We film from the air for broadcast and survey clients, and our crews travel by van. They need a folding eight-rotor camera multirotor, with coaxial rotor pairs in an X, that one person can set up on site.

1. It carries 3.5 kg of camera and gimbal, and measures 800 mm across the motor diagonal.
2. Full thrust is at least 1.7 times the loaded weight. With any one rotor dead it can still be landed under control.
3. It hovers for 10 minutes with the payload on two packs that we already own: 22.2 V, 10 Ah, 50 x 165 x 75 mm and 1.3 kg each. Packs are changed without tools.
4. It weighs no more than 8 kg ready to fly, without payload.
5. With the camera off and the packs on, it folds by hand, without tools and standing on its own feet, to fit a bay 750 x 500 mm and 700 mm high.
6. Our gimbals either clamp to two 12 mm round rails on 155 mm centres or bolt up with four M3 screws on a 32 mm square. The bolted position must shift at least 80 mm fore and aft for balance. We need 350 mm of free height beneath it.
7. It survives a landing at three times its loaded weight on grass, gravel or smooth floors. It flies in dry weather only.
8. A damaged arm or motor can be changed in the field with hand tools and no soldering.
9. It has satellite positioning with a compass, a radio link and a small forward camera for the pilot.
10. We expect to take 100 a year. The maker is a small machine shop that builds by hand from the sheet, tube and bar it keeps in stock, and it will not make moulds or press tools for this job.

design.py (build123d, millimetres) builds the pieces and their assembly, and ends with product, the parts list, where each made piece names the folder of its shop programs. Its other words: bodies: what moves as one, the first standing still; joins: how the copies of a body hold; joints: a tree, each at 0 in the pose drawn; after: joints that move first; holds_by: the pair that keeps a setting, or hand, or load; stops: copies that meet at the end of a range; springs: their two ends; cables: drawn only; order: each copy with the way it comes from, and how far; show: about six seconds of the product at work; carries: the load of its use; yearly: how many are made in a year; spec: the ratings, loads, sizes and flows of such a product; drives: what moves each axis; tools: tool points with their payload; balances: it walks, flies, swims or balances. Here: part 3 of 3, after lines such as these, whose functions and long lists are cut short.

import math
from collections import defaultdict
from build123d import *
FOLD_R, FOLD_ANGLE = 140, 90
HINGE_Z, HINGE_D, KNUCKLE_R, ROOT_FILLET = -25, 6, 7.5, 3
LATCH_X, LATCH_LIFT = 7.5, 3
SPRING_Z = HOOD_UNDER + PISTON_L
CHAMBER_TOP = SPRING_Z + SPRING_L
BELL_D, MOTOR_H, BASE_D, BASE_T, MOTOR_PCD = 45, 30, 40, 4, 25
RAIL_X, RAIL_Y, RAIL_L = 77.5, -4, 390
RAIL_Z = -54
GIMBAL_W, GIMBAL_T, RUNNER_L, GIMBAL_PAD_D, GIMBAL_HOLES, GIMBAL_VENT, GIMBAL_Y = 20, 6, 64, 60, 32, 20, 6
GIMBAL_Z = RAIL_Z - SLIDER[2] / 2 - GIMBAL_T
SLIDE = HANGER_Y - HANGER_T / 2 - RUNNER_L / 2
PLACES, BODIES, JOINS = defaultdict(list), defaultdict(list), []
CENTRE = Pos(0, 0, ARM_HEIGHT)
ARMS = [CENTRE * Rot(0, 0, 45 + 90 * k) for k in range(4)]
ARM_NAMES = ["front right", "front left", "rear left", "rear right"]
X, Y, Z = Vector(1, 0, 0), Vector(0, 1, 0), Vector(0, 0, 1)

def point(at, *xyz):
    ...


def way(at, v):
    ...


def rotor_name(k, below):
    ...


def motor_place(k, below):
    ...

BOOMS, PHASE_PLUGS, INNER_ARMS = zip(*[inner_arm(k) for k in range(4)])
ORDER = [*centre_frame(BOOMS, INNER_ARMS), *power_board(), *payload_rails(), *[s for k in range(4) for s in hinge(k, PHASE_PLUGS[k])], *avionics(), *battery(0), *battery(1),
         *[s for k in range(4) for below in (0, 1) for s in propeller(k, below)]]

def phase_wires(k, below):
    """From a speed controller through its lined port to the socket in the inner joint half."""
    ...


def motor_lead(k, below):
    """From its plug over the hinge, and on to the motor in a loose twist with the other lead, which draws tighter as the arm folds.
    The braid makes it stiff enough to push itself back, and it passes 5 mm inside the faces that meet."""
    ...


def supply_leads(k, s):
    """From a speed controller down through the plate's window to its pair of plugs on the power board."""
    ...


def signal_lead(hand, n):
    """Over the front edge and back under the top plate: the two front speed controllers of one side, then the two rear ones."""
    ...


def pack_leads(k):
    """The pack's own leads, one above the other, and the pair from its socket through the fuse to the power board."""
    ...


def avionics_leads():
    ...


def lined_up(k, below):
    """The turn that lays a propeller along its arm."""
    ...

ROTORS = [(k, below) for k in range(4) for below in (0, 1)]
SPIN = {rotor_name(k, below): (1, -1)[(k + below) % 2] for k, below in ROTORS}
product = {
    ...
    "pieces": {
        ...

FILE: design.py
        **{f"Set screw M3x{length}": {"bought": f"ISO4026 M3x{length}", "finish": "stainless steel"} for length in (3, 4)},
    },
    "bodies": dict(BODIES),
    "joins": JOINS,  # every screw in tapped metal also takes threadlocker
    "joints": [
        *[{"name": f"{name} latch", "type": "slide", "on": "frame", "moves": f"{name} latch", "at": point(ARMS[k], FOLD_R + LATCH_X, 0, SPRING_Z), "axis": [0, 0, 1], "range": [0, LATCH_LIFT]} for k, name in enumerate(ARM_NAMES)],
        # The latch locks the spread arm, and the hinge's friction holds it wherever else it is set. The craft is folded standing on its skids.
        *[{"name": f"{name} fold", "type": "hinge", "on": "frame", "moves": f"{name} arm", "at": point(ARMS[k], FOLD_R, 0, HINGE_Z), "axis": way(ARMS[k], Y), "range": [0, FOLD_ANGLE],
           "after": {f"{name} latch": LATCH_LIFT, **{rotor_name(k, below): lined_up(k, below) for below in (0, 1)}}, "holds_by": [f"Thrust washer-{2 * k + 2}", f"Outer joint-{k + 1}"]} for k, name in enumerate(ARM_NAMES)],
        *[{"name": rotor_name(k, below), "type": "hinge", "on": f"{ARM_NAMES[k]} arm", "moves": rotor_name(k, below), "at": point(motor_place(k, below), 0, 0, MOTOR_H / 2), "axis": [0, 0, 1]} for k, below in ROTORS],
        # All four rail clamps hold it, and it slides only while their pinch screws are slack
        {"name": "payload", "type": "slide", "on": "frame", "moves": "gimbal carrier", "at": point(CENTRE, RAIL_X, GIMBAL_Y, RAIL_Z), "axis": [0, 1, 0], "range": [-SLIDE - GIMBAL_Y, SLIDE - GIMBAL_Y], "holds_by": ["Rail clamp-1", "Rail-1"]},
    ],
    "stops": [
        *[{"joint": f"{name} fold", "at": at, "between": [f"Outer joint-{k + 1}", f"Inner joint-{k + 1}"]} for k, name in enumerate(ARM_NAMES) for at in (0, FOLD_ANGLE)],
        *[{"joint": f"{name} latch", "at": at, "between": [f"{piece}-{k + 1}", f"Inner joint-{k + 1}"]} for k, name in enumerate(ARM_NAMES) for at, piece in ((0, "Latch bar"), (LATCH_LIFT, "Latch pin"))],
        {"joint": "payload", "at": SLIDE - GIMBAL_Y, "between": ["Gimbal bar-1", "Rail hanger-1"]},
        {"joint": "payload", "at": -SLIDE - GIMBAL_Y, "between": ["Gimbal bar-1", "Rail hanger-2"]},
    ],
    "springs": [{"copy": f"Latch spring-{k + 1}", "from": ["frame", point(ARMS[k], FOLD_R + LATCH_X, 0, CHAMBER_TOP)], "to": [f"{name} latch", point(ARMS[k], FOLD_R + LATCH_X, 0, SPRING_Z)]} for k, name in enumerate(ARM_NAMES)],
    # 400 rpm/V gives 0.024 N m an ampere: 0.7 N m at 30 A, and 7,200 rpm under load.
    "drives": [{"joint": rotor_name(k, below), "by": [f"Motor base-{n + 1}", f"Motor bell-{n + 1}"], "rated": 0.45, "peak": 0.7, "speed": 7200 * 6} for n, (k, below) in enumerate(ROTORS)],
    "tools": [{"on": "Gimbal bar-1", "at": point(CENTRE, 0, GIMBAL_Y, GIMBAL_Z), "payload_kg": 3.5}],
    "balances": True,
    # Supply rails
    #   22.2 V (25.2 full): two 6S 10 Ah packs in parallel; 40 A in hover, 65 to 75 A with the payload, 240 A at the motors' peak. Each pack has a keyed 150 A plug, a 125 A fuse
    #   right behind its socket, and an 8 AWG pair to 150 A bullets on the power board, where a 200 A sensor measures its current. The regulator reports their voltage, and the flight controller lands the craft before they are flat.
    #   22.2 V, fused 3 A: power board, twin lead and XT60 to the regulator.
    #   5 V 3 A: regulator, by the bus cables to flight controller, inertial unit and puck; on from the controller to radio, lamp and current sensors.
    #   12 V 0.1 A, fused 0.5 A: regulator on the power board, twin lead to the camera.
    # Each motor (30 A peak): its own 45 A speed controller, by three 16 AWG phase wires and a keyed 45 A plug at the fold; the controller by a 14 AWG pair
    # from its own outlet and 40 A fuse on the power board, and an orange signal lead from one of the flight controller's eight outputs. The motors have no brake or encoder.
    # The radio disarms them; the two pack plugs isolate all. Only the board's two twin leads and its sensor lead are soldered to it, on the bench.
    "cables": [
        *[wire for k, below in ROTORS for wire in (*phase_wires(k, below), motor_lead(k, below))],
        *[lead for k in range(4) for s in (1, -1) for lead in supply_leads(k, s)],
        *[signal_lead(hand, n) for hand in (1, -1) for n in range(4)],
        *pack_leads(0), *pack_leads(1), *avionics_leads(),
    ],
    "order": ORDER,
    "show": [
        {"move": {name: 1080 * sense for name, sense in SPIN.items()}, "seconds": 2.5, "steady": True},
        {"move": {"payload": 40, **{rotor_name(k, below): 1080 * SPIN[rotor_name(k, below)] + lined_up(k, below) for k, below in ROTORS}}, "seconds": 0.8},
        {"move": {f"{name} latch": LATCH_LIFT for name in ARM_NAMES}, "seconds": 0.4},
        {"move": {f"{name} fold": FOLD_ANGLE for name in ARM_NAMES}, "seconds": 1.4},
        {"move": {"payload": 0, **{f"{name} fold": 0 for name in ARM_NAMES}}, "seconds": 1.4},
        {"move": {f"{name} latch": 0 for name in ARM_NAMES}, "seconds": 0.3},
    ],
    "carries": [{"on": ["Gimbal bar-1"], "newtons": 35}],
    "spec": {
        "grams": 6400,
        "volts": 22.2,
        "mates": [["Motor plate-1", f"PCD {MOTOR_PCD}"]],
        "loads": [{"on": "Motor plate-1", "newtons": 50, "way": [0, 0, 1]}],  # full thrust of one arm
    },
}
